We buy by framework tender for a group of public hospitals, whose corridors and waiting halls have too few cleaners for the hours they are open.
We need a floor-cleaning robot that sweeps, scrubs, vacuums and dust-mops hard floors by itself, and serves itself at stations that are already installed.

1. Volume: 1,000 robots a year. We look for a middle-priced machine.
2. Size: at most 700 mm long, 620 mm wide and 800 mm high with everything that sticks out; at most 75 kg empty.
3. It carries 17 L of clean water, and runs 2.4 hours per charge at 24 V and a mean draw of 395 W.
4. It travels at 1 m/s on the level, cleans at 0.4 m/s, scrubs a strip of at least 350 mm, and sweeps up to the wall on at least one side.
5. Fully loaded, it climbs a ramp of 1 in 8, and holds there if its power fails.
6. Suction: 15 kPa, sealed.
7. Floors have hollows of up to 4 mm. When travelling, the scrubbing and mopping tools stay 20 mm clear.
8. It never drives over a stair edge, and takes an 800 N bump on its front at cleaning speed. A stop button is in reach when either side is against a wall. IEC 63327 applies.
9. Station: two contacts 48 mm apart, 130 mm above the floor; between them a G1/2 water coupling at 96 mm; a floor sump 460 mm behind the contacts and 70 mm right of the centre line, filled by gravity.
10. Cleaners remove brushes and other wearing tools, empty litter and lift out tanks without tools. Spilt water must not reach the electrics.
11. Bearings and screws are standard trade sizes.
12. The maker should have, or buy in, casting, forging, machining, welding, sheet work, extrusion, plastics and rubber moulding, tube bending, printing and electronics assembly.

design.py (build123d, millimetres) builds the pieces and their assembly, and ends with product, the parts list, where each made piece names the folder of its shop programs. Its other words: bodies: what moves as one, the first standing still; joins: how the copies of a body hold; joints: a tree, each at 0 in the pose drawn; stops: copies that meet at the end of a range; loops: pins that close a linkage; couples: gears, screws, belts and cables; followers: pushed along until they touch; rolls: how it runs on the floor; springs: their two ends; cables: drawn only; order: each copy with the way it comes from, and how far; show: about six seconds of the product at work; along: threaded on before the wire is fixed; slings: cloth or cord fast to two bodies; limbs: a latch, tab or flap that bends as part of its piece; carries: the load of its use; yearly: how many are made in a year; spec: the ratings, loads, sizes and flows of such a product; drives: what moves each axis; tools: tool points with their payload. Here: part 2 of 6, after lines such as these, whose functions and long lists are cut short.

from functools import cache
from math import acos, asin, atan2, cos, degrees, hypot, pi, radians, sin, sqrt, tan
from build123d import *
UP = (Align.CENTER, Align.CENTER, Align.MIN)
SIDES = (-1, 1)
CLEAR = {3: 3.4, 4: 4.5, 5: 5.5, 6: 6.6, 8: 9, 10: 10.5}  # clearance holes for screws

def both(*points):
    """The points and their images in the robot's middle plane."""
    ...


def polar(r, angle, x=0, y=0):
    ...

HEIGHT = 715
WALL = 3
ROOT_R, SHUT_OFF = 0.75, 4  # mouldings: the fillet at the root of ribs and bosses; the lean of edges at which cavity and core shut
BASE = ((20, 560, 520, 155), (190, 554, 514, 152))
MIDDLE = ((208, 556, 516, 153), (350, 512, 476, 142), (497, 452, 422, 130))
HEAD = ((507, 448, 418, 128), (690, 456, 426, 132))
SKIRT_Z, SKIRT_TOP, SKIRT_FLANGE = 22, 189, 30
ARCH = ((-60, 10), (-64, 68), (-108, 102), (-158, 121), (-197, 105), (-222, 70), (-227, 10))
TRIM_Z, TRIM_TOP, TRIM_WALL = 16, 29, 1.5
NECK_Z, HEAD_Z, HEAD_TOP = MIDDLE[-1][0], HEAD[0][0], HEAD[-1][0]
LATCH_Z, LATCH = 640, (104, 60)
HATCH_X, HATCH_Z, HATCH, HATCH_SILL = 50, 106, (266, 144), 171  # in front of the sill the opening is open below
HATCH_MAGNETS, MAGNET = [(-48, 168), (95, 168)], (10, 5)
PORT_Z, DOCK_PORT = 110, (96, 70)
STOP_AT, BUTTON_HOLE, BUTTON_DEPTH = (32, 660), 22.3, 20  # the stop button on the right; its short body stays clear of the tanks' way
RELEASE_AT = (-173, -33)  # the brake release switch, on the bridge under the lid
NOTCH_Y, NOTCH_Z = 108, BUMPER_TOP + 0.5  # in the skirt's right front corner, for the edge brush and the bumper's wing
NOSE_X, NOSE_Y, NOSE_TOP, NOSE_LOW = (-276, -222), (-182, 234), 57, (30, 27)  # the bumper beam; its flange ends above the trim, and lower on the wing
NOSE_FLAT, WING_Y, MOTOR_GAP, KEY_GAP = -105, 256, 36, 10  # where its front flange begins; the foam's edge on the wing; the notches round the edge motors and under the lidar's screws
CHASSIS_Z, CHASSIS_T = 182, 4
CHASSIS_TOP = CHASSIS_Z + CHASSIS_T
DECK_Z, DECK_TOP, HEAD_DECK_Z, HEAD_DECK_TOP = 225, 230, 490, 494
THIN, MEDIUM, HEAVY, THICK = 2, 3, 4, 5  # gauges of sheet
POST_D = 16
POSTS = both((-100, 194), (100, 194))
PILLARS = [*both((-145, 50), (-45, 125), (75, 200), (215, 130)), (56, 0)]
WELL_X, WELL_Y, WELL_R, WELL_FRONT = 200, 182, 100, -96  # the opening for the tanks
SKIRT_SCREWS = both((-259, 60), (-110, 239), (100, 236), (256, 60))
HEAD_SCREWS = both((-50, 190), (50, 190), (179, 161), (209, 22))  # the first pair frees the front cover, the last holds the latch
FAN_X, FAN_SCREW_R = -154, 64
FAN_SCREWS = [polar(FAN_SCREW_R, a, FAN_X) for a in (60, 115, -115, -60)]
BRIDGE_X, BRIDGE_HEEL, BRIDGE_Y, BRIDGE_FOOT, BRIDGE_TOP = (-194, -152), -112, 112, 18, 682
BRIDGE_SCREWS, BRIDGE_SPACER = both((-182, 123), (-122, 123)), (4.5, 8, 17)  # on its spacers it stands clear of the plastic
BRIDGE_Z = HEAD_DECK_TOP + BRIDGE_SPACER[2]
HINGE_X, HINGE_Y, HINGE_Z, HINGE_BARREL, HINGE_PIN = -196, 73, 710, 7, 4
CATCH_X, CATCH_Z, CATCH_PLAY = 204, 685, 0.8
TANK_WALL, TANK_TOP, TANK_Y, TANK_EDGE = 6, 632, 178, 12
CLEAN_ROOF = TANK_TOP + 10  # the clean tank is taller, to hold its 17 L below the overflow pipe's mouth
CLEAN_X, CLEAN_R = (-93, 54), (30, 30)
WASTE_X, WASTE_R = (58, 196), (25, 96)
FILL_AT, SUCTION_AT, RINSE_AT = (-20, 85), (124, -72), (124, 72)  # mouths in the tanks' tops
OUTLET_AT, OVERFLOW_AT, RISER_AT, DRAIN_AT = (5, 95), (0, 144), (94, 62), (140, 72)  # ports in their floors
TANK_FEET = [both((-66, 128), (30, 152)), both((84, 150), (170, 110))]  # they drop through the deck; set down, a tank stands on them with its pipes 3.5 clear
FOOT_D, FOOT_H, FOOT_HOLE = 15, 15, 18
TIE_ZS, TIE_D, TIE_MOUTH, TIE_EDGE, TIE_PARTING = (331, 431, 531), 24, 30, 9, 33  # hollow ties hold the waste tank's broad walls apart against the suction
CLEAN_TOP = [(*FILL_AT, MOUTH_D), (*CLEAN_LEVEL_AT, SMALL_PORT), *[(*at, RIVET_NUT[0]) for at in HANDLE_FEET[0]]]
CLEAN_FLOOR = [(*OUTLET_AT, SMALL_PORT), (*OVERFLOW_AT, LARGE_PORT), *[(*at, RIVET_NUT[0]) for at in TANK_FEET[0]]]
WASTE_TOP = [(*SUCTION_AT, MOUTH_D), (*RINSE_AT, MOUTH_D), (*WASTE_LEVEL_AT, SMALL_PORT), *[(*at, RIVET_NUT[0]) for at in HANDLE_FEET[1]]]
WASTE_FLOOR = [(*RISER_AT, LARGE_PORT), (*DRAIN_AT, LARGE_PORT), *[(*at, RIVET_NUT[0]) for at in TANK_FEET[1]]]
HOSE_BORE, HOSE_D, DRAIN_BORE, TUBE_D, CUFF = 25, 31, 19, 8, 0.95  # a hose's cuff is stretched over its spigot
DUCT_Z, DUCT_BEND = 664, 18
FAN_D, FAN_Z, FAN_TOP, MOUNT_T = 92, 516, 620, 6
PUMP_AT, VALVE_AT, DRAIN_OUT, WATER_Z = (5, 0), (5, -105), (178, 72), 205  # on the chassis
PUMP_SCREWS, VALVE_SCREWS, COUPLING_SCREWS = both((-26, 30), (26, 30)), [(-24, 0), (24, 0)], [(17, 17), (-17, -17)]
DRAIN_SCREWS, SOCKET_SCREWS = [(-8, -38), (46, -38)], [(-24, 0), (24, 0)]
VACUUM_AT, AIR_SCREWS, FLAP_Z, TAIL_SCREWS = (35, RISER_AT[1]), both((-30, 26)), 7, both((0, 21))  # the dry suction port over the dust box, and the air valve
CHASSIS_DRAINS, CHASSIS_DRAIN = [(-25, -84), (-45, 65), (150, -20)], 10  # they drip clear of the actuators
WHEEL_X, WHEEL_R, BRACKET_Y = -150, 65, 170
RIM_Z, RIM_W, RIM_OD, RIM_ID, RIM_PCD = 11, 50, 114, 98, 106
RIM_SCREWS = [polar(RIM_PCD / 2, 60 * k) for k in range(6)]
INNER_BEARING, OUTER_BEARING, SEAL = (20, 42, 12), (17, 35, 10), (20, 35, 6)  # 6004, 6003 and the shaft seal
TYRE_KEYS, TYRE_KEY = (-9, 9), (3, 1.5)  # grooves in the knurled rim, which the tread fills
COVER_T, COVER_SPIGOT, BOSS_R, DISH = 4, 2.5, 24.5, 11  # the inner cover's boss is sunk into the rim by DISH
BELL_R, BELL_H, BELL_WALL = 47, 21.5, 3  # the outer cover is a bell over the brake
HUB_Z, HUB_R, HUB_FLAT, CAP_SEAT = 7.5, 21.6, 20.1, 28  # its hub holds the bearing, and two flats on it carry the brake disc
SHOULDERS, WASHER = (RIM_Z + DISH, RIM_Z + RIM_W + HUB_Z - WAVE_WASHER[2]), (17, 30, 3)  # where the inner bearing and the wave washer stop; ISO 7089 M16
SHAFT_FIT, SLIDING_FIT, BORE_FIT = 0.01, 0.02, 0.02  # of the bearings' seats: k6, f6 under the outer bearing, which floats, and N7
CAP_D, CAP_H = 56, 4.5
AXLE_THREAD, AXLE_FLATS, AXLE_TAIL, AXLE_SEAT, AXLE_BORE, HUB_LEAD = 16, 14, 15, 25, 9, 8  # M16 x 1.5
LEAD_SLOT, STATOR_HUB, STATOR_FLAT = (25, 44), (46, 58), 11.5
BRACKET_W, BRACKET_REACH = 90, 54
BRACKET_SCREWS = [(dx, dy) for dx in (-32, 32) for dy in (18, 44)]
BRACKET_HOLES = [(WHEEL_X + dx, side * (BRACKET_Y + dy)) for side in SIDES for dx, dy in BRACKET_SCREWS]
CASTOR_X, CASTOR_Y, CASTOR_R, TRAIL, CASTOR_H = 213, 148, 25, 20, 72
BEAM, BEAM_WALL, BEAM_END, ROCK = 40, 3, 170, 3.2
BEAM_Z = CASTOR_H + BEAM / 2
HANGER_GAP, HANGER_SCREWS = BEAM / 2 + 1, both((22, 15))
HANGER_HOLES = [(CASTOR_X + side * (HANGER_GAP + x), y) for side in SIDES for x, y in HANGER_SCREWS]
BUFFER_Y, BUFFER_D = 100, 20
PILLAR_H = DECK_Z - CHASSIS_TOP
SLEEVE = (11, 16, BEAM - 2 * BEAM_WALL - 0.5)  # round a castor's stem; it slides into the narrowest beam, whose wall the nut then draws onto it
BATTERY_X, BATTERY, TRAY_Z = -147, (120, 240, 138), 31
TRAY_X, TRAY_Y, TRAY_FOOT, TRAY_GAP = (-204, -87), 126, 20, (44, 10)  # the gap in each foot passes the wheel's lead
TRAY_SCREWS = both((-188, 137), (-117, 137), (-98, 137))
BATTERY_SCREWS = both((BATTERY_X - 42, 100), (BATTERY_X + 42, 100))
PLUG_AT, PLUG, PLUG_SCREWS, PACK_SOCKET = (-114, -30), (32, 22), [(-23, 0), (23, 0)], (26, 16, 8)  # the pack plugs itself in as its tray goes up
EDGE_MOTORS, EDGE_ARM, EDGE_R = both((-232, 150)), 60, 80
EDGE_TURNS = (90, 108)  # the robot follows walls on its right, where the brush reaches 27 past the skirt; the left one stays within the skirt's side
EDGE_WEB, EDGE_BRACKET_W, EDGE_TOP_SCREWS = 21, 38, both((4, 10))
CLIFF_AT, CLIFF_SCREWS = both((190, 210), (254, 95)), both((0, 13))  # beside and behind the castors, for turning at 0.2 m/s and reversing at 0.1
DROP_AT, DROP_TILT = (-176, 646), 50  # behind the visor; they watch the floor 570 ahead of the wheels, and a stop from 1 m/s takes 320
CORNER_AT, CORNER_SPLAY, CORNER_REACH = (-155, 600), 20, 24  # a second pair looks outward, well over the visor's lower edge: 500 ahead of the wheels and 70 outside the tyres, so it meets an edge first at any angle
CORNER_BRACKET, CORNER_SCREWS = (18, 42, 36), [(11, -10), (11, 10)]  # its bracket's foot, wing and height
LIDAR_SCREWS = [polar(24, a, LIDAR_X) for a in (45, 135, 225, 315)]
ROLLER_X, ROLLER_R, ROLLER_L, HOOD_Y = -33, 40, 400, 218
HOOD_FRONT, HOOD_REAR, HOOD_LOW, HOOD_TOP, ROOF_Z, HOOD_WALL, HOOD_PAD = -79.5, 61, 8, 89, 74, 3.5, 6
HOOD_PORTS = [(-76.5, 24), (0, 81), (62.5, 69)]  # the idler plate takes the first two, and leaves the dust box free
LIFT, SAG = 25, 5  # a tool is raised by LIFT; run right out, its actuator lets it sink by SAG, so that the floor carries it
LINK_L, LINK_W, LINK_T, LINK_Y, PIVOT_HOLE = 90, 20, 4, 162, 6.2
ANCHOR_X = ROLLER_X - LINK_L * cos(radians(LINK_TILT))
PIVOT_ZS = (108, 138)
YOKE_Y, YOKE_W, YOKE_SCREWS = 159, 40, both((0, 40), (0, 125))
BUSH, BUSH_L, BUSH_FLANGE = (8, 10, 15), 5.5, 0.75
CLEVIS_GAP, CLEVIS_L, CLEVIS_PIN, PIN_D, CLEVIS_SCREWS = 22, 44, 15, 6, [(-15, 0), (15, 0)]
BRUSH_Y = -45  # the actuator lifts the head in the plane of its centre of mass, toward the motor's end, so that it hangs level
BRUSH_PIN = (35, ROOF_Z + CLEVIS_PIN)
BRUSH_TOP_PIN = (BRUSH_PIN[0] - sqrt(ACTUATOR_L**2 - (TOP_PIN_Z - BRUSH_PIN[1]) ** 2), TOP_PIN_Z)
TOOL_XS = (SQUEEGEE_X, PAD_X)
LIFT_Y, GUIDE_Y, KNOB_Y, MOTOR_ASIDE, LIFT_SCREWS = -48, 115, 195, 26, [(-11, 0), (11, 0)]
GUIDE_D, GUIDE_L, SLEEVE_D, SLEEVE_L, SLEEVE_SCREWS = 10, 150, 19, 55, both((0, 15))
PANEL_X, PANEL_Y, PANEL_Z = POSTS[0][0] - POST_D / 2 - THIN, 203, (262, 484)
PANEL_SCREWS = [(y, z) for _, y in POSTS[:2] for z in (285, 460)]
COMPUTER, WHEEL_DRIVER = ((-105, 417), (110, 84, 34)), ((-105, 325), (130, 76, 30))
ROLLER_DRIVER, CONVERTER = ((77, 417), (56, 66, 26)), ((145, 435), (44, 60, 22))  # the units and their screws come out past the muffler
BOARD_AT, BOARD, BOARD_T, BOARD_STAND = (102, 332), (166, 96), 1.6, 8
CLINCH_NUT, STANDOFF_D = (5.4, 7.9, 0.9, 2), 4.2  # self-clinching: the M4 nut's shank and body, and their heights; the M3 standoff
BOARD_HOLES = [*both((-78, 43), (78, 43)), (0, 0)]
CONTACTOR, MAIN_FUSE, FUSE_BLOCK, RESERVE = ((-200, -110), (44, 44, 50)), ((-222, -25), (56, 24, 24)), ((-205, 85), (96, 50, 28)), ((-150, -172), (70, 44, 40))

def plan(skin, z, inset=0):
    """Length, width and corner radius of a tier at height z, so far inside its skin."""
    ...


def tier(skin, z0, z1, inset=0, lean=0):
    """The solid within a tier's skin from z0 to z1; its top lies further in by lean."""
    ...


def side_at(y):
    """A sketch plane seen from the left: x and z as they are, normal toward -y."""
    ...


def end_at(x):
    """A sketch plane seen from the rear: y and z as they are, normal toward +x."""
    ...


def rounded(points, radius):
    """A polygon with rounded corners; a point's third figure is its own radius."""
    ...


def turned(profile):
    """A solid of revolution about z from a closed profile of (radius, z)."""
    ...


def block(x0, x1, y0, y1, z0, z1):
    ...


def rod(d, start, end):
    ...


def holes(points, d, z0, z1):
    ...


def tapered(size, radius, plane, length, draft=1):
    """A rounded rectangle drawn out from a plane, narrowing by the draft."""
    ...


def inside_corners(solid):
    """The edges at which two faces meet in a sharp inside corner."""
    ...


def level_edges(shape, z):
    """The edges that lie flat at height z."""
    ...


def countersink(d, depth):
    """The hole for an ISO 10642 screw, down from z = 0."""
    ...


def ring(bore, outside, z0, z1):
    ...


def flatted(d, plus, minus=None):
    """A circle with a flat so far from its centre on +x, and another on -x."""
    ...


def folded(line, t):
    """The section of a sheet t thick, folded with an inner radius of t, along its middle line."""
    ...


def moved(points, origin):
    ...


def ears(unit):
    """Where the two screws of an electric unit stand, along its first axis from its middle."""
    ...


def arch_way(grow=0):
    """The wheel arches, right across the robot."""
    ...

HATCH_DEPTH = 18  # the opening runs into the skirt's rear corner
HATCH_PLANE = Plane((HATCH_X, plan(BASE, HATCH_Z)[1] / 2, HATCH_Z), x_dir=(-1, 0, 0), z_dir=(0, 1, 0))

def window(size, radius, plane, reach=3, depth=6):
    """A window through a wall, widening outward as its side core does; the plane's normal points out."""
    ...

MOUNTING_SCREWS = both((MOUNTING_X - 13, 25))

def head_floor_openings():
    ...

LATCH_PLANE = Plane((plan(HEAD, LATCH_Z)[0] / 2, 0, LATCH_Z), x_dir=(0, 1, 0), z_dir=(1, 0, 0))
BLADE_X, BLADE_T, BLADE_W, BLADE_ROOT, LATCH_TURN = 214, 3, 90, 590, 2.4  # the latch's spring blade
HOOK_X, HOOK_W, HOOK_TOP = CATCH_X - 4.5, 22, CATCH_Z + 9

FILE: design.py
def hook_way():
    """What the latch's hook takes, seen from above: it narrows away from the button."""
    tip = HOOK_W / 2 - (BLADE_X - HOOK_X) * tan(radians(SHUT_OFF))
    with BuildPart() as p:
        with BuildSketch(Plane.XY.offset(LATCH_Z)):
            add(rounded([(HOOK_X, -tip), (BLADE_X, -HOOK_W / 2), (BLADE_X, HOOK_W / 2), (HOOK_X, tip)], 0))
        extrude(amount=HEIGHT - LATCH_Z)
    return p.part


def make_latch():
    """The orange push button, in one piece with its spring blade, foot and hook."""
    floor, top = HEAD_Z + WALL, LATCH_Z + LATCH[1] / 2
    back, depth = LATCH_PLANE.offset(BLADE_X - LATCH_PLANE.origin.X), LATCH_PLANE.origin.X + 2 - BLADE_X
    with BuildPart() as hook:
        with BuildSketch(Plane.XZ):  # with a lead-in for the lid's tongue
            add(rounded([(HOOK_X, top - 2.7), (BLADE_X, top - 3), (BLADE_X, top), (HOOK_X + 4, top + 0.2, WALL / 2), (HOOK_X + 4, CATCH_Z + 0.2), (HOOK_X + 7, CATCH_Z + 0.3), (HOOK_X + 7, CATCH_Z + 1.5),
                         (HOOK_X + 2.5, HOOK_TOP), (HOOK_X, HOOK_TOP)], 0))
        extrude(amount=HOOK_W, both=True)
        add(hook_way(), mode=Mode.INTERSECT)
    with BuildPart() as p:
        add(tapered(LATCH, 10, back, depth))
        fillet(p.edges().group_by(Axis.X)[-1], 2)
        add(tapered((LATCH[0] - 6, LATCH[1] - 6), 7, back, depth - WALL), mode=Mode.SUBTRACT)
        fillet(p.edges(Select.LAST).group_by(Axis.X)[-1], WALL / 2)
        low = LATCH_Z - LATCH[1] / 2 + 2
        add(tapered((BLADE_W, low - floor), 1, Plane((BLADE_X, 0, (low + floor) / 2), x_dir=(0, 1, 0), z_dir=(1, 0, 0)), BLADE_T))
        for y in (3.5 - BLADE_W / 2, 0, BLADE_W / 2 - 3.5):  # ribs keep the blade's foot stiff
            add(tapered((2, BLADE_ROOT - floor - 2), 0.5, Plane((BLADE_X, y, (BLADE_ROOT + floor + 2) / 2), x_dir=(0, 1, 0), z_dir=(-1, 0, 0)), 9, 0.6))
        fillet(inside_corners(p.part), ROOT_R)
        add(tapered((BLADE_W, 4), 1, Plane((BLADE_X, 0, floor + 2), x_dir=(0, 1, 0), z_dir=(-1, 0, 0)), 11, 0.5))
        for x, y in HEAD_SCREWS[-2:]:
            add(tapered((CLEAR[4] + 0.2, 12), 1, Plane((x + 2.5, y, floor + 2), x_dir=(0, 1, 0), z_dir=(-1, 0, 0)), 12, -1), mode=Mode.SUBTRACT)
        add(hook.part)
    return p.part


STOP_DEPTH, STOP_SPAN, STOP_FOOT, STOP_H = 13.2, 114, 21, 24
STOP_PLANE = Plane((plan(HEAD, LATCH_Z, WALL)[0] / 2, 0, LATCH_Z), x_dir=(0, 1, 0), z_dir=(-1, 0, (HEAD[1][1] - HEAD[0][1]) / 2 / (HEAD_TOP - HEAD_Z)))


def make_latch_stop():
    """A strap behind the button, which takes a hard push off the blade."""
    x, low, high = STOP_SPAN / 2, THIN / 2, STOP_DEPTH + THIN / 2
    with BuildPart() as p:
        with BuildSketch(Plane.XZ):
            add(folded([(-x - STOP_FOOT, low), (-x, low), (-x, high), (x, high), (x, low), (x + STOP_FOOT, low)], THIN))
        extrude(amount=STOP_H / 2, both=True)
    return p.part


PANEL_T, PANEL_LAP, COLLAR = 2.5, 4, 4.5


def skirt_panel(size, radius):
    """A plate that laps over a window of the skirt, with a collar that locates it there; z points out of the skirt."""
    down = Plane((0, 0, 0), x_dir=(1, 0, 0), z_dir=(0, 0, -1))
    with BuildPart() as p:
        add(tapered((size[0] + 2 * PANEL_LAP, size[1] + 2 * PANEL_LAP), radius + PANEL_LAP, Plane.XY, PANEL_T, 2))
        add(tapered((size[0] - 0.6, size[1] - 0.6), radius, down, COLLAR))
        add(tapered((size[0] - 4, size[1] - 4), radius - 1.7, down, COLLAR, -1), mode=Mode.SUBTRACT)
    return p.part


def on_skirt(plane):
    """The place of a panel in a window, leaning as the skirt does."""
    return Location(plane) * Rot(-degrees(atan2((BASE[0][1] - BASE[1][1]) / 2, BASE[1][0] - BASE[0][0])), 0, 0)


MAGNET_Y = plan(BASE, CHASSIS_Z, 5)[1] / 2 + 0.15  # the magnets' faces, at the chassis' flange


def hatch_layer(outside, inside):
    return tier(BASE, TRIM_Z - 5, SKIRT_TOP, outside).cut(tier(BASE, TRIM_Z - 6, SKIRT_TOP + 1, inside))


def make_service_hatch():
    """Roller, dust box, squeegee and pad come out behind it. Its collar carries it, and two magnets draw it to the chassis' flange.."""
    r, front, inward = MAGNET[0] / 2 + 0.05, ARCH[1][0] - 6, Plane(HATCH_PLANE.origin, x_dir=(1, 0, 0), z_dir=(0, -1, 0))
    with BuildPart() as collar:
        add(window((HATCH[0] - 0.6, HATCH[1] - 0.6), 11.7, HATCH_PLANE, 6, HATCH_DEPTH))
        add(window((HATCH[0] - 4.2, HATCH[1] - 4.2), 10, inward, HATCH_DEPTH + 1, 7), mode=Mode.SUBTRACT)
        add(hatch_layer(-1, COLLAR), mode=Mode.INTERSECT)
    with BuildPart() as p:
        with BuildSketch(side_at(WELL_Y)):
            with Locations((HATCH_X, HATCH_Z)):
                RectangleRounded(HATCH[0] + 2 * PANEL_LAP, HATCH[1] + 2 * PANEL_LAP, 12 + PANEL_LAP)
            add(rounded([(HATCH_SILL - 1, TRIM_Z, 4), (HATCH_SILL - 1, 40), (front, 40), (front, TRIM_Z)], 0))  # the apron that closes the gap in the sill
            with Locations((HATCH_X, 60)):
                SlotOverall(50, 10, mode=Mode.SUBTRACT)  # finger slot
        extrude(amount=-100)
        add(hatch_layer(-PANEL_T, 0), mode=Mode.INTERSECT)
        add(collar.part)
        add(arch_way(), mode=Mode.SUBTRACT)
        with Locations(*[Plane((x, MAGNET_Y, z), z_dir=(0, 1, 0)) for x, z in HATCH_MAGNETS]):
            add(turned([(0, MAGNET[1] + 1), (r + 1.6, MAGNET[1] + 1), (r + 1.5, 0.6), (r, 0.6), (r, MAGNET[1]), (0, MAGNET[1])]))
    return p.part


PLATE, PLATES_AT, PLATE_SCREWS, INLET_AT, INLET_D = (36, 18), [(-24, 20), (24, 20)], [(-10, 0), (10, 0)], (0, -14), 21  # the inlet is G1/2
DOCK_SCREWS = [q for at in PLATES_AT for q in moved(PLATE_SCREWS, at)]
TERMINALS, PLATE_FIXINGS = DOCK_SCREWS[1:3], DOCK_SCREWS[::3]
TERMINAL_SLEEVE, LUG_T, LUG_REACH = (3.2, 6, 2.7), 0.8, 9  # the sleeve stands proud of the panel, so that plate, sleeve and lug are clamped metal on metal


def make_dock_panel():
    """The insulator that carries the charging plates, and the water inlet under them.."""
    with BuildPart() as p:
        add(skirt_panel(DOCK_PORT, 8))
        add(holes(PLATE_FIXINGS, CLEAR[3], 0, PANEL_T) + holes(TERMINALS, TERMINAL_SLEEVE[1] + 0.3, 0, PANEL_T), mode=Mode.SUBTRACT)
        add(holes([INLET_AT], INLET_D + 0.4, 0, PANEL_T), mode=Mode.SUBTRACT)
    return p.part


def make_charging_plate():
    with BuildPart() as p:
        with BuildSketch():
            RectangleRounded(*PLATE, 4)
        extrude(amount=MEDIUM)
        with Locations(*[(x, y, MEDIUM) for x, y in PLATE_SCREWS]):
            add(countersink(3, MEDIUM), mode=Mode.SUBTRACT)
    return p.part


# ================================================================ tanks
@cache
def tank_body(xs, radii, top, inset, ties=()):
    """A tank's outside, or with inset its inside: upright flutes stiffen the broad faces."""
    (x0, x1), (r0, r1) = xs, radii
    front = [(x0 + d, c + y) for c in (105, -105) for d, y in ((0, 28), (8, 14), (8, -14), (0, -28))]
    rear = [(x1 - d, c + y) for c in ((-105, 105) if r1 < 50 else (0,)) for d, y in ((0, -28), (8, -14), (8, 14), (0, 28))]
    with BuildPart() as p:
        with BuildSketch(Plane.XY.offset(DECK_TOP + inset)):
            add(rounded([(x0, TANK_Y, r0), *front, (x0, -TANK_Y, r0), (x1, -TANK_Y, r1), *rear, (x1, TANK_Y, r1)], 18))
            if inset:
                offset(amount=-inset)
        extrude(amount=top - DECK_TOP - 2 * inset)
        fillet(p.edges().group_by(Axis.Z)[0] + p.edges().group_by(Axis.Z)[-1], TANK_EDGE - inset)
        depth, waist, mouth = x1 - x0 - TIE_PARTING, TIE_D / 2 + inset, TIE_MOUTH / 2 + inset
        for z in ties:
            with Locations(Plane((x0 + TIE_PARTING, 0, z), z_dir=(1, 0, 0))):
                add(turned([(0, -TIE_PARTING), (waist + (mouth - waist) * TIE_PARTING / depth, -TIE_PARTING), (waist, 0), (mouth, depth), (0, depth)]), mode=Mode.SUBTRACT)
        if ties:
            cones = p.faces().filter_by(GeomType.CONE)
            fillet([edge for cone in cones for edge in cone.edges() if edge.geom_type != GeomType.LINE and abs(edge.center().X - x0 - TIE_PARTING) > 1], TIE_EDGE - inset)
    return p.part


def tank(xs, radii, top, top_holes, floor_holes, ties=()):
    with BuildPart() as p:
        add(tank_body(xs, radii, top, 0, ties))
        add(tank_body(xs, radii, top, TANK_WALL, ties), mode=Mode.SUBTRACT)
        for ports, z in ((top_holes, top), (floor_holes, DECK_TOP)):
            add([rod(d, (x, y, z - TANK_WALL - 1), (x, y, z + TANK_WALL + 1)) for x, y, d in ports], mode=Mode.SUBTRACT)
    return p.part


def make_clean_tank():
    return tank(CLEAN_X, CLEAN_R, CLEAN_ROOF, CLEAN_TOP, CLEAN_FLOOR)


def make_waste_tank():
    return tank(WASTE_X, WASTE_R, TANK_TOP, WASTE_TOP, WASTE_FLOOR, TIE_ZS)


# ================================================================ tank fittings
CAP_FLANGE, CAP_PLUG, CAP_WALL, CAP_SEAL = 108, 90, 2.5, 2
PEEL_TAB, PEEL_W = [(50, 0), (55, 0), (64, 14), (82, 14)], 30  # its underside; two fingers hook beneath
FLOAT_SEAT, CAGE_Z, CAGE_D = -18, (-86, -12), 56
FILTER, BOWL_D, BOWL_WALL, BOWL_TAIL = (40, 84, 50), 100, 2, 18  # the filter's bore, diameter and height, and its housing on the suction cap
BOWL_Z = CAP_WALL + CAP_SEAL
BOWL_TOP, BOWL_TURN = BOWL_Z + BOWL_WALL + FILTER[2], degrees(atan2(-SUCTION_AT[1], FAN_X - SUCTION_AT[0]))


def cap_body(inside=0, outside=0):
    """A plug that is pushed into the seal of a tank's mouth, with these radii at its corners; z = 0 is the underside of its flange."""
    r, low = CAP_PLUG / 2, -12
    return turned([(0, low), (r - 1, low, outside), (r + 0.1, low + 3), (r + 0.3, 0, inside), (CAP_FLANGE / 2, 0), (CAP_FLANGE / 2, CAP_WALL),
                   (r - CAP_WALL + 0.3, CAP_WALL, outside), (r - CAP_WALL, low + CAP_WALL, inside), (0, low + CAP_WALL)])


def make_rinse_cap():
    with BuildPart() as p:
        add(cap_body())
        add(tapered((CAP_PLUG - 3, 2), 0.9, Plane.XY.offset(-10), 10 + CAP_WALL))  # rib
        with BuildSketch(end_at(0)):
            add(rounded(PEEL_TAB + [(y - 1.4 * (0 < k < 3), z + CAP_WALL) for k, (y, z) in enumerate(PEEL_TAB)][::-1], 0))
        extrude(amount=PEEL_W / 2, both=True)
    return p.part


def make_fill_cap():
    with BuildPart() as p:
        add(make_rinse_cap())
        add(holes([(0, 20)], 2, -12, 0), mode=Mode.SUBTRACT)  # the clean tank breathes here
    return p.part


SPIGOT_TOP = DUCT_Z - DUCT_BEND


def make_suction_cap():
    """The filter's housing goes on its upper spigot, and the float valve is bonded on its lower one."""
    r, top = HOSE_BORE / 2, SPIGOT_TOP - TANK_TOP - CAP_SEAL
    with BuildPart() as p:
        add(cap_body(CAP_WALL / 2, 1.5 * CAP_WALL))
        add(turned([(0, FLOAT_SEAT), (r, FLOAT_SEAT), (r + 0.1, -12), (r + 0.3, -10), (r, top), (0, top)]))
        fillet(level_edges(p, CAGE_Z[1] + CAP_WALL).sort_by(SortBy.RADIUS)[0], CAP_WALL / 2)
        add(turned([(0, FLOAT_SEAT), (r - 1.8, FLOAT_SEAT), (r - 2.1, -11), (r - 1.8, top), (0, top)]), mode=Mode.SUBTRACT)
    return p.part


RISER_Z, RISER_TOP, RISER_MOUTH, OVERFLOW_TOP = 217, 618, (602, 16), 630
PIPE_COLLAR = (36, 2.5)  # solvent-welded on each pipe under its grommet, so that the pipe can't be pushed in


def standpipe(top):
    with BuildPart() as p:
        with BuildSketch():
            Circle(HOSE_BORE / 2)
            Circle(HOSE_BORE / 2 - 2, mode=Mode.SUBTRACT)
        extrude(amount=top - RISER_Z)
    return p.part


def make_riser():
    """Leads the dirty air up inside the waste tank. Its top is plugged, and its two mouths throw the water against the walls, far from the fan's intake."""
    z, d = RISER_MOUTH
    with BuildPart() as p:
        add(standpipe(RISER_TOP))
        add(rod(d, (-HOSE_BORE, 0, z - RISER_Z), (HOSE_BORE, 0, z - RISER_Z)), mode=Mode.SUBTRACT)
    return p.part


def make_overflow_pipe():
    """What is filled beyond 17 L runs down it, and out under the chassis."""
    return standpipe(OVERFLOW_TOP)


def make_fan_mount():
    r = FAN_D / 2
    return turned([(r - 14, 0), (r + 4, 0), (r + 3.8, MOUNT_T + 9), (r + 0.1, MOUNT_T + 9), (r - 0.1, MOUNT_T), (r - 13.8, MOUNT_T)])


FAN_BOX_H, FAN_BOX_R = FAN_TOP + MOUNT_T - HEAD_Z - WALL - 0.4, FAN_D / 2 + 4.2
COOLING_Z, COOLING_D, COOLING_ANGLES = 49, 16, (45, 135, 225, 315)  # where the motor's cooling air leaves the fan


def make_fan_box(drilled=True):
    """Clamps the fan between its rubber mounts; z = 0 is the head's floor."""
    r, h, lean = FAN_BOX_R, FAN_BOX_H, 2.1
    with BuildPart() as p:
        with BuildSketch():
            for x, y in FAN_SCREWS:
                with Locations(Pos((x - FAN_X) * 0.92, y * 0.92) * Rot(0, 0, degrees(atan2(y, x - FAN_X)))):
                    SlotCenterToCenter(FAN_SCREW_R * 0.16, 12)
            Circle(r + lean + 1, mode=Mode.SUBTRACT)
        extrude(amount=WALL)
        add(turned([(r + lean, 0), (r + lean + 2.5, 0), (r + 2.5, h + 2.5, 4), (18, h + 2.5), (18, h), (r, h, 1.5)]))
        add(holes(moved(FAN_SCREWS, (-FAN_X, 0)), CLEAR[4], 0, WALL), mode=Mode.SUBTRACT)
        with BuildSketch(Plane.XY.offset(h)):
            with PolarLocations(25, 6):
                Circle(3.5)  # they air the impeller's cover
        extrude(amount=2.5, mode=Mode.SUBTRACT)
        if drilled:
            add([rod(COOLING_D, (0, 0, MOUNT_T + COOLING_Z), (*polar(2 * r, a), MOUNT_T + COOLING_Z)) for a in COOLING_ANGLES], mode=Mode.SUBTRACT)
    return p.part


# ================================================================ frame
GUIDES = [(x, side * GUIDE_Y) for x in TOOL_XS for side in SIDES]
MAIN_WINDOW, SIDE_WINDOWS, SMALL_WINDOWS = ((-122, 10), (76, 40)), [(at, (30, 30)) for at in both((-60, 100))], [(at, (24, 24)) for at in ((5, -180), (42, -82), *both((180, 172)))]
CABLE_WINDOWS = [MAIN_WINDOW, *SIDE_WINDOWS, *SMALL_WINDOWS, (PLUG_AT, (PLUG[0] + 1, PLUG[1] + 1)), *[((x, LIFT_Y - MOTOR_ASIDE), (14, 14)) for x in TOOL_XS]]
DECK_WINDOWS = [((-117, side * 49), (34, 52)) for side in SIDES]
PLUMBING_WINDOWS = [((5, 16), (70, 302)), ((135, 55), (126, 80)), ((56, 60), (60, 70))]  # one opening; with the tanks lifted out, the pump and all valves come up through it
SLEEVE_HOLES = [q for at in GUIDES for q in moved(SLEEVE_SCREWS, at)]
CLEVIS_HOLES = moved(CLEVIS_SCREWS, (BRUSH_TOP_PIN[0], BRUSH_Y))
LIFT_HOLES = [q for x in TOOL_XS for q in moved(LIFT_SCREWS, (x, LIFT_Y))]
PLUMBING_HOLES = (moved(AIR_SCREWS, RISER_AT) + moved(SOCKET_SCREWS, OVERFLOW_AT) + moved(PUMP_SCREWS, PUMP_AT) + moved(VALVE_SCREWS, VALVE_AT)
                  + moved(COUPLING_SCREWS, OUTLET_AT) + moved(DRAIN_SCREWS, DRAIN_AT))
PLUG_HOLES, EDGE_HOLES = moved(PLUG_SCREWS, PLUG_AT), [q for at in EDGE_MOTORS for q in moved(EDGE_TOP_SCREWS, at)]
CLIFF_HOLES = [q for at in CLIFF_AT for q in moved(CLIFF_SCREWS, at)]
BUFFERS = both((CASTOR_X, BUFFER_Y))
DECK_UNIT_HOLES = [(unit[0][0], unit[0][1] + dy) for unit in (CONTACTOR, MAIN_FUSE, FUSE_BLOCK, RESERVE) for dy, _ in ears(unit)]
PANEL_UNIT_HOLES = [q for unit in (COMPUTER, WHEEL_DRIVER, ROLLER_DRIVER, CONVERTER) for q in moved(ears(unit), unit[0])]


def pattern(groups, windows=()):
    """A sketch of holes, (points, diameter) for each size, and of windows, (middle, size) for each."""
    with BuildSketch() as s:
        for points, d in groups:
            with Locations(*points):
                Circle(d / 2)
        for middle, size in windows:
            with Locations(middle):
                RectangleRounded(*size, 6)
    return s.sketch


def make_chassis():
    """A plate with a flange down each side; wheels, battery and tools hang under it."""
    length, width, radius = plan(BASE, CHASSIS_Z, 5)
    y, z, (x0, x1) = width / 2 - CHASSIS_T / 2, CHASSIS_Z + CHASSIS_T / 2, (-90, 112)
    with BuildPart() as p:
        with BuildSketch(Plane.XY.offset(CHASSIS_Z)):
            RectangleRounded(length, width, radius)
            with Locations(*both(((x0 + x1) / 2, width / 2))):
                Rectangle(x1 - x0 + 10, 20, mode=Mode.SUBTRACT)  # bend reliefs
        extrude(amount=CHASSIS_T)
        with BuildSketch(end_at(x0)):
            add(folded([(-y, z - 22), (-y, z), (y, z), (y, z - 22)], CHASSIS_T))
        extrude(amount=x1 - x0)
        with BuildSketch(Plane.XY.offset(CHASSIS_Z)):
            add(pattern([(CLIFF_HOLES, 3), (SKIRT_SCREWS + SLEEVE_HOLES + CLEVIS_HOLES + PLUMBING_HOLES + TRAY_SCREWS + PLUG_HOLES, 4), (BRACKET_HOLES + HANGER_HOLES, 6),
                         (LIDAR_SCREWS, CLEAR[3]), (LIFT_HOLES, CLEAR[4]), (PILLARS + BUFFERS, CLEAR[5]), (GUIDES, GUIDE_D + 3), ([RISER_AT, VACUUM_AT, OVERFLOW_AT], HOSE_BORE + 1),
                         ([DRAIN_OUT], DRAIN_BORE + 2), (CHASSIS_DRAINS, CHASSIS_DRAIN)], CABLE_WINDOWS))
        extrude(amount=CHASSIS_T, mode=Mode.SUBTRACT)
        with Locations(*[(x, y, CHASSIS_TOP) for x, y in EDGE_HOLES]):
            add(countersink(5, CHASSIS_T), mode=Mode.SUBTRACT)
    return p.part


def make_tank_deck():
    """Carries the tanks, and is the ceiling of the lidar slot."""
    with BuildPart() as p:
        with BuildSketch(Plane.XY.offset(DECK_Z)):
            RectangleRounded(*plan(MIDDLE, DECK_TOP, WALL + 1))
            add(pattern([(DECK_UNIT_HOLES, 4), (POSTS, CLEAR[6]), (TANK_FEET[0] + TANK_FEET[1], FOOT_HOLE)], DECK_WINDOWS + PLUMBING_WINDOWS), mode=Mode.SUBTRACT)
        extrude(amount=THICK)
        with Locations(*[(x, y, DECK_TOP) for x, y in PILLARS]):
            add(countersink(5, THICK), mode=Mode.SUBTRACT)
    return p.part


def make_head_deck():
    with BuildPart() as p:
        with BuildSketch(Plane.XY.offset(HEAD_DECK_Z)):
            RectangleRounded(*plan(MIDDLE, HEAD_DECK_TOP, WALL + 2))
            add(head_floor_openings(), mode=Mode.SUBTRACT)
            add(pattern([(HEAD_SCREWS + FAN_SCREWS + BRIDGE_SCREWS + MOUNTING_SCREWS, 4)]), mode=Mode.SUBTRACT)
        extrude(amount=HEAVY)
        with Locations(*[(x, y, HEAD_DECK_TOP) for x, y in POSTS]):
            add(countersink(6, HEAVY), mode=Mode.SUBTRACT)
    return p.part


def tapped_bar(d, length, thread, depth, ends=(0, 1)):
    """A sawn round bar with a blind tapped hole in its ends, each ending in the drill's point."""
    core = (thread - PITCH[thread]) / 2
    hole = turned([(0, 0), (thread / 2, 0), (thread / 2, depth), (core, depth), (core, depth + 3), (0, depth + 3 + core * tan(radians(31)))])
    with BuildPart() as p:
        Cylinder(d / 2, length, align=UP)
        with Locations(*[Pos(0, 0, end * length) * Rot(180 * end, 0, 0) for end in ends]):
            add(hole, mode=Mode.SUBTRACT)
    return p.part


PITCH = {3: 0.5, 4: 0.7, 5: 0.8, 6: 1, 8: 1.25, 10: 1.5, 16: 1.5}
POST_H, POST_TAP, PILLAR_TAP, GUIDE_TAP = HEAD_DECK_Z - DECK_TOP, 14, 13, 12

def make_post():
    with BuildPart() as p:
        add(tapped_bar(POST_D, POST_H, 6, POST_TAP))
        add([rod(4, (-POST_D, 0, z - DECK_TOP), (POST_D, 0, z - DECK_TOP)) for _, z in PANEL_SCREWS[:2]], mode=Mode.SUBTRACT)
    return p.part


def make_pillar():
    return tapped_bar(POST_D, PILLAR_H, 5, PILLAR_TAP)


def make_battery_tray():
    """A hat section between the wheels; it comes down with the pack, past the wheels' leads, and no lead hangs on it."""
    y, top, low = TRAY_Y - MEDIUM / 2, CHASSIS_Z - MEDIUM / 2, TRAY_Z + MEDIUM / 2
    with BuildPart() as p:
        with BuildSketch(end_at(TRAY_X[0])):
            add(folded([(-TRAY_Y - TRAY_FOOT, top), (-y, top), (-y, low), (y, low), (y, top), (TRAY_Y + TRAY_FOOT, top)], MEDIUM))
        extrude(amount=TRAY_X[1] - TRAY_X[0])
        with BuildSketch(Plane.XY.offset(TRAY_Z)):
            add(pattern([(BATTERY_SCREWS, CLEAR[5])]))
        extrude(amount=MEDIUM, mode=Mode.SUBTRACT)
        add(holes(TRAY_SCREWS, CLEAR[4], CHASSIS_Z - MEDIUM, CHASSIS_Z), mode=Mode.SUBTRACT)
        with BuildSketch(Plane.XZ):
            with Locations((WHEEL_X, CHASSIS_Z)):
                RectangleRounded(TRAY_GAP[0], 2 * TRAY_GAP[1], MEDIUM)
        extrude(amount=TRAY_Y + TRAY_FOOT, both=True, mode=Mode.SUBTRACT)
    return p.part


def edge_screws(turn):
    """About an edge motor's axis, with its arm at this angle."""
    return [polar(14, turn + a) for a in (45, 135, 225, 315)]


EDGE_Z = TRAY_Z + MEDIUM


def make_edge_bracket():
    """About an edge motor's axis. Its foot has holes for both angles of the arm."""
    x, top, low = EDGE_WEB + HEAVY / 2, CHASSIS_Z - HEAVY / 2, EDGE_Z - HEAVY / 2
    with BuildPart() as p:
        with BuildSketch(Plane.XZ):
            add(folded([(-8, top), (x, top), (x, low), (-19, low)], HEAVY))
        extrude(amount=EDGE_BRACKET_W / 2, both=True)
        add(holes(EDGE_TOP_SCREWS, 5, CHASSIS_Z - HEAVY, CHASSIS_Z), mode=Mode.SUBTRACT)
        add(holes([q for turn in EDGE_TURNS for q in edge_screws(turn)], CLEAR[3], EDGE_Z - HEAVY, EDGE_Z), mode=Mode.SUBTRACT)
    return p.part


def make_bumper_beam():
    """Backs the skirt's nose behind the lower bumper. Its wing stands out through the skirt's notch, and fences the right edge brush's arm."""
    (x0, x1), (y0, y1), t = NOSE_X, NOSE_Y, HEAVY
    front, side, mid = x0 + 2 * t, y1 - 2 * t, NOSE_TOP - t / 2
    with BuildPart() as p:
        with BuildSketch(Plane.XY.offset(NOSE_TOP - t)):
            RectangleRounded(*plan(BASE, NOSE_TOP, WALL + 0.5))
            add(rounded([(x0 - 9, y0), (x1, y0, 4), (x1, NOSE_FLAT - t), (x0 - 9, NOSE_FLAT - t)], 0), mode=Mode.INTERSECT)
            add(rounded([(front, NOSE_FLAT - t), (x1, NOSE_FLAT - t), (x1, side), (front, side)], 0))
            with Locations((front, NOSE_FLAT - t / 2)):
                SlotCenterToCenter(t, t, mode=Mode.SUBTRACT)  # bend relief
            with Locations(*moved(EDGE_MOTORS, (MOTOR_GAP / 2, 0))):
                SlotCenterToCenter(MOTOR_GAP, MOTOR_GAP, mode=Mode.SUBTRACT)
            with Locations(*moved([q for q in LIDAR_SCREWS if q[0] < x1], (KEY_GAP / 2, 0))):
                SlotCenterToCenter(KEY_GAP, KEY_GAP, mode=Mode.SUBTRACT)
        extrude(amount=t)
        with BuildSketch(side_at(side - t)):
            add(folded([(x0 + t / 2, NOSE_LOW[1]), (x0 + t / 2, mid), (front + 1, mid)], t))
        extrude(amount=side - t - NOSE_FLAT)
        with BuildSketch(end_at(front + t)):
            add(folded([(y1 - t / 2, NOSE_LOW[1]), (y1 - t / 2, mid), (side - 1, mid)], t))
        extrude(amount=x1 - front - t)
        add(block(x0, front, y0, NOTCH_Y + t, 0, NOSE_LOW[0]), mode=Mode.SUBTRACT)
    return p.part


STRUT_SCREWS = [(2 * WHEEL_X - ANCHOR_X, z + LIFT / 2) for z in PIVOT_ZS]  # the wheel bracket's front pair of holes
STRUT_FOOT, STRUT_EDGE = (-256, -224), 12


def make_bumper_strut():
    """Welded on the beam, it leads a blow into the wheel bracket; x and y are the robot's x and z."""
    (x, low), (_, high), (toe, heel), e = *STRUT_SCREWS, STRUT_FOOT, STRUT_EDGE
    with BuildPart() as p:
        with BuildSketch():
            add(rounded([(toe, NOSE_TOP, 0), (heel, NOSE_TOP, 0), (heel, NOSE_TOP + 6), (x + e, low - e), (x + e, high + e), (x - e - 2, high + e), (toe, NOSE_TOP + 15)], 6))
            add(pattern([(STRUT_SCREWS, CLEAR[6])]), mode=Mode.SUBTRACT)
        extrude(amount=HEAVY)
    return p.part


def make_electrics_panel():
    """Screwed to the front posts, between the electrics and the water; both long edges are folded back."""
    x, (z0, z1) = PANEL_X + THIN / 2, PANEL_Z
    with BuildPart() as p:
        with BuildSketch(end_at(PANEL_X)):
            with Locations((0, (z0 + z1) / 2)):
                RectangleRounded(2 * PANEL_Y, z1 - z0 - 14, 6)
        extrude(amount=THIN)
        with BuildSketch(Plane.XZ):
            add(folded([(x + 12, z0 + THIN / 2), (x, z0 + THIN / 2), (x, z1 - THIN / 2), (x + 12, z1 - THIN / 2)], THIN))
        extrude(amount=PANEL_Y - 28, both=True)
        with BuildSketch(end_at(PANEL_X)):
            add(pattern([(PANEL_SCREWS, CLEAR[4]), (PANEL_UNIT_HOLES, CLINCH_NUT[0]), (moved(BOARD_HOLES, BOARD_AT), STANDOFF_D)]))
        extrude(amount=THIN, mode=Mode.SUBTRACT)
    return p.part


CAMERA, CAMERA_SCREWS, CAMERA_TILT = (90, 25, 20), [(-30, 0), (30, 0)], 30  # tilted down, it sees the floor from 320 ahead of the nose
TAB_FOLD, TAB_CAMERA, TAB_L = (BRIDGE_X[0] - 11.5, BRIDGE_TOP - HEAVY / 2), 32, 42  # along the middle of the camera's tab, from its fold


def on_tab(length):
    return polar(length, CAMERA_TILT - 90, *TAB_FOLD)


CAMERA_AIM = Vector(-cos(radians(CAMERA_TILT)), 0, -sin(radians(CAMERA_TILT)))
CAMERA_PLANE = Plane(Vector(on_tab(TAB_CAMERA)[0], 0, on_tab(TAB_CAMERA)[1]) + CAMERA_AIM * HEAVY / 2, x_dir=(0, -1, 0), z_dir=CAMERA_AIM)
DROP_PLANES = [Plane((DROP_AT[0], side * BRIDGE_Y, DROP_AT[1]), x_dir=(-cos(radians(DROP_TILT)), 0, -sin(radians(DROP_TILT))), z_dir=(0, side, 0)) for side in SIDES]
HINGE_FEET = both((18, 17))
CORNER_HOLES = [(CORNER_AT[0] + x, CORNER_AT[1] + z) for x, z in CORNER_SCREWS]


def on_wing(side):
    """The seat of a corner sensor, in its bracket's frame; it looks along the wing and down. The left bracket is the right one turned over."""
    along, out = Vector(*polar(1, 180 - CORNER_SPLAY)), Vector(*polar(1, 90 - CORNER_SPLAY))
    look = along * cos(radians(DROP_TILT)) - Vector(0, 0, side) * sin(radians(DROP_TILT))
    return Plane(Vector(0, THIN / 2) + along * CORNER_REACH + out * THIN / 2, x_dir=look, z_dir=out)


def make_corner_bracket():
    """About its fold; y = 0 lies on the bridge's leg. The wing has holes for both sides of the robot."""
    foot, wing, height = CORNER_BRACKET
    with BuildPart() as p:
        with BuildSketch():
            add(folded([(foot, THIN / 2), (0, THIN / 2), polar(wing, 180 - CORNER_SPLAY, 0, THIN / 2)], THIN))
        extrude(amount=height / 2, both=True)
        add([rod(CLEAR[3], (x, 0, z), (x, THIN, z)) for x, z in CORNER_SCREWS], mode=Mode.SUBTRACT)
        add([on_wing(side) * hole for side in SIDES for hole in holes(CLIFF_SCREWS, 3, -THIN, 0)], mode=Mode.SUBTRACT)
    return p.part


def make_bridge():
    """Stands over the fan, and carries the lid's hinges, the depth camera, the drop sensors and the brake release switch; its legs spread to take the lid's moment."""
    y, top, low = BRIDGE_Y - HEAVY / 2, BRIDGE_TOP - HEAVY / 2, BRIDGE_Z + HEAVY / 2
    with BuildPart() as p:
        with BuildSketch(end_at(BRIDGE_X[0])):
            add(folded([(-BRIDGE_Y - BRIDGE_FOOT, low), (-y, low), (-y, top), (y, top), (y, low), (BRIDGE_Y + BRIDGE_FOOT, low)], HEAVY))
        extrude(amount=BRIDGE_HEEL - BRIDGE_X[0])
        with BuildSketch(Plane.XZ):
            add(rounded([(BRIDGE_HEEL, low + 18), (BRIDGE_HEEL, HEIGHT), (BRIDGE_X[1], HEIGHT), (BRIDGE_X[1], top - 18)], 0))
        extrude(amount=BRIDGE_Y + 1, both=True, mode=Mode.SUBTRACT)
        with BuildSketch(Plane.XZ):
            add(folded([(BRIDGE_X[0] + 1, top), TAB_FOLD, on_tab(TAB_L)], HEAVY))
        extrude(amount=CAMERA[0] / 2, both=True)
        add(holes(BRIDGE_SCREWS, CLEAR[4], low - HEAVY, low + HEAVY), mode=Mode.SUBTRACT)
        add(holes([q for at in both((HINGE_X, HINGE_Y)) for q in moved(HINGE_FEET, at)], 4, top - HEAVY, top + HEAVY), mode=Mode.SUBTRACT)
        add(holes([RELEASE_AT], BUTTON_HOLE, top - HEAVY, top + HEAVY), mode=Mode.SUBTRACT)
        add([rod(3, (x, -BRIDGE_Y, z), (x, BRIDGE_Y, z)) for x, z in CORNER_HOLES], mode=Mode.SUBTRACT)
        for plane, points, d in ((CAMERA_PLANE, CAMERA_SCREWS, CLEAR[3]), *[(leg, CLIFF_SCREWS, 3) for leg in DROP_PLANES]):
            with BuildSketch(plane):
                add(pattern([(points, d)]))
            extrude(amount=-HEAVY, mode=Mode.SUBTRACT)
    return p.part


def make_controller_board():
    with BuildPart() as p:
        with BuildSketch():
            RectangleRounded(*BOARD, 3)
            add(pattern([(BOARD_HOLES, 3.2)]), mode=Mode.SUBTRACT)
        extrude(amount=BOARD_T)
    return p.part


# ================================================================ drive wheels
def make_wheel_bracket():
    """About the axle, on the bracket's outer face."""
    top, w = CHASSIS_Z - WHEEL_R, BRACKET_W / 2
    with BuildPart() as p:
        with BuildSketch(end_at(-w)):
            add(folded([(-THICK / 2, -24), (-THICK / 2, top - THICK / 2), (BRACKET_REACH, top - THICK / 2)], THICK))
        extrude(amount=BRACKET_W)
        with BuildSketch(side_at(0)):
            Rectangle(BRACKET_W, 120)
            add(rounded([(-w - 1, 61), (-w - 1, 44), (-20, -22, 14), (20, -22, 14), (w + 1, 44), (w + 1, 61)], 0), mode=Mode.SUBTRACT)
            add(flatted(AXLE_THREAD + 0.3, AXLE_FLATS / 2 + 0.1, AXLE_FLATS / 2 + 0.1))
            Rectangle(AXLE_FLATS + 0.2, 30, align=(Align.CENTER, Align.MAX))
            add(pattern([([(side * (ANCHOR_X - WHEEL_X), z + LIFT / 2 - WHEEL_R) for side in SIDES for z in PIVOT_ZS], PIVOT_HOLE)]))
        extrude(amount=THICK, mode=Mode.SUBTRACT)
        add(holes(BRACKET_SCREWS, CLEAR[6], top - THICK, top), mode=Mode.SUBTRACT)
    return p.part


AXLE_END, AXLE_DRILL = RIM_Z + RIM_W + HUB_Z + OUTER_BEARING[2], 31
INNER_R, OUTER_R = (INNER_BEARING[0] + SHAFT_FIT) / 2, (OUTER_BEARING[0] - SLIDING_FIT) / 2
AXLE_PROFILE = [(AXLE_THREAD / 2 - 1, -AXLE_TAIL), (AXLE_THREAD / 2, 1 - AXLE_TAIL), (AXLE_THREAD / 2, WASHER[2]), (INNER_R - 0.4, WASHER[2]), (INNER_R, WASHER[2] + 1.2), (INNER_R, SHOULDERS[0]),
                (AXLE_SEAT / 2, SHOULDERS[0]), (AXLE_SEAT / 2, SHOULDERS[1] - 0.5), (AXLE_SEAT / 2 - 0.5, SHOULDERS[1]), (OUTER_R, SHOULDERS[1]), (OUTER_R, AXLE_END - 0.6), (OUTER_R - 0.6, AXLE_END)]


def make_axle():
    """The hub motor's fixed shaft: flats for the bracket, the stator and the brake, a bore and a slot for the lead.."""
    r = AXLE_BORE / 2
    with BuildPart() as p:
        add(turned([(r, -AXLE_TAIL), *AXLE_PROFILE, (0, AXLE_END), (0, AXLE_DRILL + r * tan(radians(31))), (r, AXLE_DRILL)]))
        add([block(x, x + 5, -12, 12, -AXLE_TAIL, WASHER[2]) for x in (AXLE_FLATS / 2, -AXLE_FLATS / 2 - 5)], mode=Mode.SUBTRACT)
        add(block(-STATOR_FLAT - 5, -STATOR_FLAT, -10, 10, STATOR_HUB[0], SHOULDERS[1] + 1), mode=Mode.SUBTRACT)
        with BuildSketch(end_at(-1)):
            with Locations((0, sum(LEAD_SLOT) / 2)):
                SlotOverall(LEAD_SLOT[1] - LEAD_SLOT[0], AXLE_BORE + 1, rotation=90)
        extrude(amount=AXLE_SEAT, mode=Mode.SUBTRACT)
    return p.part


RIM_TAP = 9


def tyre_keys():
    width, depth = TYRE_KEY
    return [ring(RIM_OD - 2 * depth, RIM_OD + 1, z - width / 2, z + width / 2) for z in TYRE_KEYS]


def make_rim():
    """The magnets' iron ring."""
    r, h, core = RIM_ID / 2, RIM_W / 2, (3 - PITCH[3]) / 2
    hole = turned([(0, 0), (1.5, 0), (1.5, RIM_TAP), (core, RIM_TAP), (core, RIM_TAP + 2), (0, RIM_TAP + 2 + core * tan(radians(31)))])
    with BuildPart() as p:
        add(turned([(r + 0.5, -h), (RIM_OD / 2, -h), (RIM_OD / 2, h), (r + 0.5, h), (r, h - 0.5), (r, 0.5 - h)]))
        add(tyre_keys(), mode=Mode.SUBTRACT)
        with Locations(*[Pos(x, y, side * h) * Rot(90 + 90 * side, 0, 0) for x, y in RIM_SCREWS for side in SIDES]):
            add(hole, mode=Mode.SUBTRACT)
    return p.part


def make_tyre():
    """A crowned polyurethane tread, moulded onto the primed rim; its knurl takes the torque, and its grooves the side load."""
    h, r = RIM_W / 2, RIM_OD / 2
    with BuildPart() as p:
        add(turned([(r, -h), (WHEEL_R - 1, -h, 5), (WHEEL_R, -2), (WHEEL_R, 2), (WHEEL_R - 1, h, 5), (r, h)]))
        add(tyre_keys())
    return p.part


# The hub's die-cast covers: z = 0 lies on the rim, on a film of liquid gasket. With stock, a profile is that of the casting.
INNER_SEAT, OUTER_SEAT = (INNER_BEARING[1] - BORE_FIT) / 2, (OUTER_BEARING[1] - BORE_FIT) / 2
SEAL_Z, SPIGOT_R, RECESS_R = INNER_BEARING[2] - DISH, RIM_ID / 2 - 0.03, 44.5
SPIGOT_PROFILE = [(RIM_OD / 2, 0), (SPIGOT_R, 0), (SPIGOT_R, 0.5 - COVER_SPIGOT), (SPIGOT_R - 0.5, -COVER_SPIGOT)]
INNER_BORE = [(INNER_SEAT + 0.5, -DISH), (INNER_SEAT, 0.5 - DISH), (INNER_SEAT, SEAL_Z), (SEAL[1] / 2, SEAL_Z), (SEAL[1] / 2, SEAL_Z + SEAL[2])]
OUTER_BORE = [(OUTER_SEAT + 0.5, HUB_Z), (OUTER_SEAT, HUB_Z + 0.5), (OUTER_SEAT, HUB_Z + OUTER_BEARING[2]), (CAP_SEAT / 2, HUB_Z + OUTER_BEARING[2]), (CAP_SEAT / 2, BELL_H)]
CORE_DRAFT = tan(radians(3))


def cover_edge(stock):
    cast = [(RIM_OD / 2 + stock * CORE_DRAFT, -stock), (SPIGOT_R + stock + 0.2, -stock, 0.6), (SPIGOT_R + stock, -COVER_SPIGOT)]
    return [(RIM_OD / 2 - COVER_T * CORE_DRAFT, COVER_T), *(cast if stock else SPIGOT_PROFILE), (RECESS_R, -COVER_SPIGOT)]


def cover_bore(bore, stock):
    if not stock:
        return bore
    (_, z0), (r, _), (_, z1), (small, _), (_, z2) = bore
    return [(r - stock, z0), (r - stock - (z1 - z0) * CORE_DRAFT, z1 - stock, 0.6), (small - stock, z1 - stock), (small - stock - (z2 - z1) * CORE_DRAFT, z2)]


def cover_screws():
    return [Pos(x, y, COVER_T) * countersink(3, COVER_T) for x, y in RIM_SCREWS]


def make_inner_cover(stock=0):
    """Holds the fixed bearing and the shaft seal."""
    top, r = SEAL_Z + SEAL[2], SEAL[1] / 2 + 3.5
    with BuildPart() as p:
        add(turned([(r, top), (r + 0.3, COVER_T, 1), *cover_edge(stock), (RECESS_R - 0.3, 0, 1), (BOSS_R + 0.4, 0, 0.8), (BOSS_R, -DISH), *cover_bore(INNER_BORE, stock)]))
        if not stock:
            add(cover_screws(), mode=Mode.SUBTRACT)
    return p.part


def make_outer_cover(stock=0):
    """A bell over the brake; its hub holds the floating bearing, and turns the brake disc by two flats."""
    roof = BELL_H - BELL_WALL
    with BuildPart() as p:
        add(turned([(0, BELL_H), (BELL_R - 0.6, BELL_H, 4.5), (BELL_R, COVER_T, 1.5), *cover_edge(stock), (RECESS_R - 1.1, roof, 1.5), (0, roof)]))
        with BuildSketch(Plane.XY.offset(HUB_Z)):
            add(flatted(2 * HUB_R, HUB_FLAT, HUB_FLAT))
        extrude(amount=roof - HUB_Z, taper=-2)
        add(turned([(0, HUB_Z), *cover_bore(OUTER_BORE, stock), (0, BELL_H)]), mode=Mode.SUBTRACT)
        if not stock:
            add(cover_screws(), mode=Mode.SUBTRACT)
    return p.part


def make_hub_cap():
    """Orange; z = 0 lies on the outer cover, and its plug is bonded into the cover's bore."""
    r, plug, under = CAP_D / 2, CAP_SEAT / 2 - 0.1, CAP_H - 2
    return turned([(0, CAP_H), (r - 0.3, CAP_H, 3), (r, 0), (r - 2, 0), (r - 2.2, under, 1), (plug + 0.07, under, ROOT_R), (plug, -2.5), (plug - 0.5, -3), (plug - 1.5, -3), (plug - 1.7, under, ROOT_R), (0, under)])


# ================================================================ castor beam
def make_castor_beam():
    with BuildPart() as p:
        with BuildSketch(Plane.XZ):
            RectangleRounded(BEAM, BEAM, 2 * BEAM_WALL)
            RectangleRounded(BEAM - 2 * BEAM_WALL, BEAM - 2 * BEAM_WALL, BEAM_WALL, mode=Mode.SUBTRACT)
        extrude(amount=BEAM_END, both=True)
        add(holes(both((0, CASTOR_Y)), CLEAR[10], -BEAM, BEAM), mode=Mode.SUBTRACT)
        add(rod(BUSH[1], (-BEAM, 0, 0), (BEAM, 0, 0)), mode=Mode.SUBTRACT)
    return p.part


def make_beam_sleeve():
    """Takes the pull of a castor's nut, which would crush the beam."""
    with BuildPart() as p:
        with BuildSketch():
            Circle(SLEEVE[1] / 2)
            Circle(SLEEVE[0] / 2, mode=Mode.SUBTRACT)
        extrude(amount=SLEEVE[2])
    return p.part


def make_beam_hanger():
    """About the beam's pin, on the hanger's inner face; x points away from the beam."""
    top = CHASSIS_Z - BEAM_Z
    with BuildPart() as p:
        with BuildSketch(Plane.XZ):
            add(folded([(THICK / 2, -16), (THICK / 2, top - THICK / 2), (32, top - THICK / 2)], THICK))
        extrude(amount=30, both=True)
        with BuildSketch(end_at(0)):
            Rectangle(60, 120)
            add(rounded([(-31, 61), (-31, 50), (-14, -14, 10), (14, -14, 10), (31, 50), (31, 61)], 0), mode=Mode.SUBTRACT)
            Circle(BUSH[0] / 2)
        extrude(amount=THICK, mode=Mode.SUBTRACT)
        add(holes(HANGER_SCREWS, CLEAR[6], top - THICK, top), mode=Mode.SUBTRACT)
    return p.part


# ================================================================ brush head
HOOD_TAP, PORT_CORE, SHELF_DRAIN = 14, 4.2, 10
HOOD_HOLES = [((*q, z), thread) for screws, at, z, thread in ((YOKE_SCREWS, (ROLLER_X, 0), HOOD_TOP, 4), (CLEVIS_SCREWS, (BRUSH_PIN[0], BRUSH_Y), ROOF_Z, 4), (TAIL_SCREWS, VACUUM_AT, ROOF_Z, 3))
              for q in moved(screws, at)]
HOOD_TAPS = [(x, z, side) for side, ports in zip(SIDES, (HOOD_PORTS, HOOD_PORTS[:2])) for x, z in ports]
LIP_SEAT = [(3, HOOD_LOW), (7, 17)]
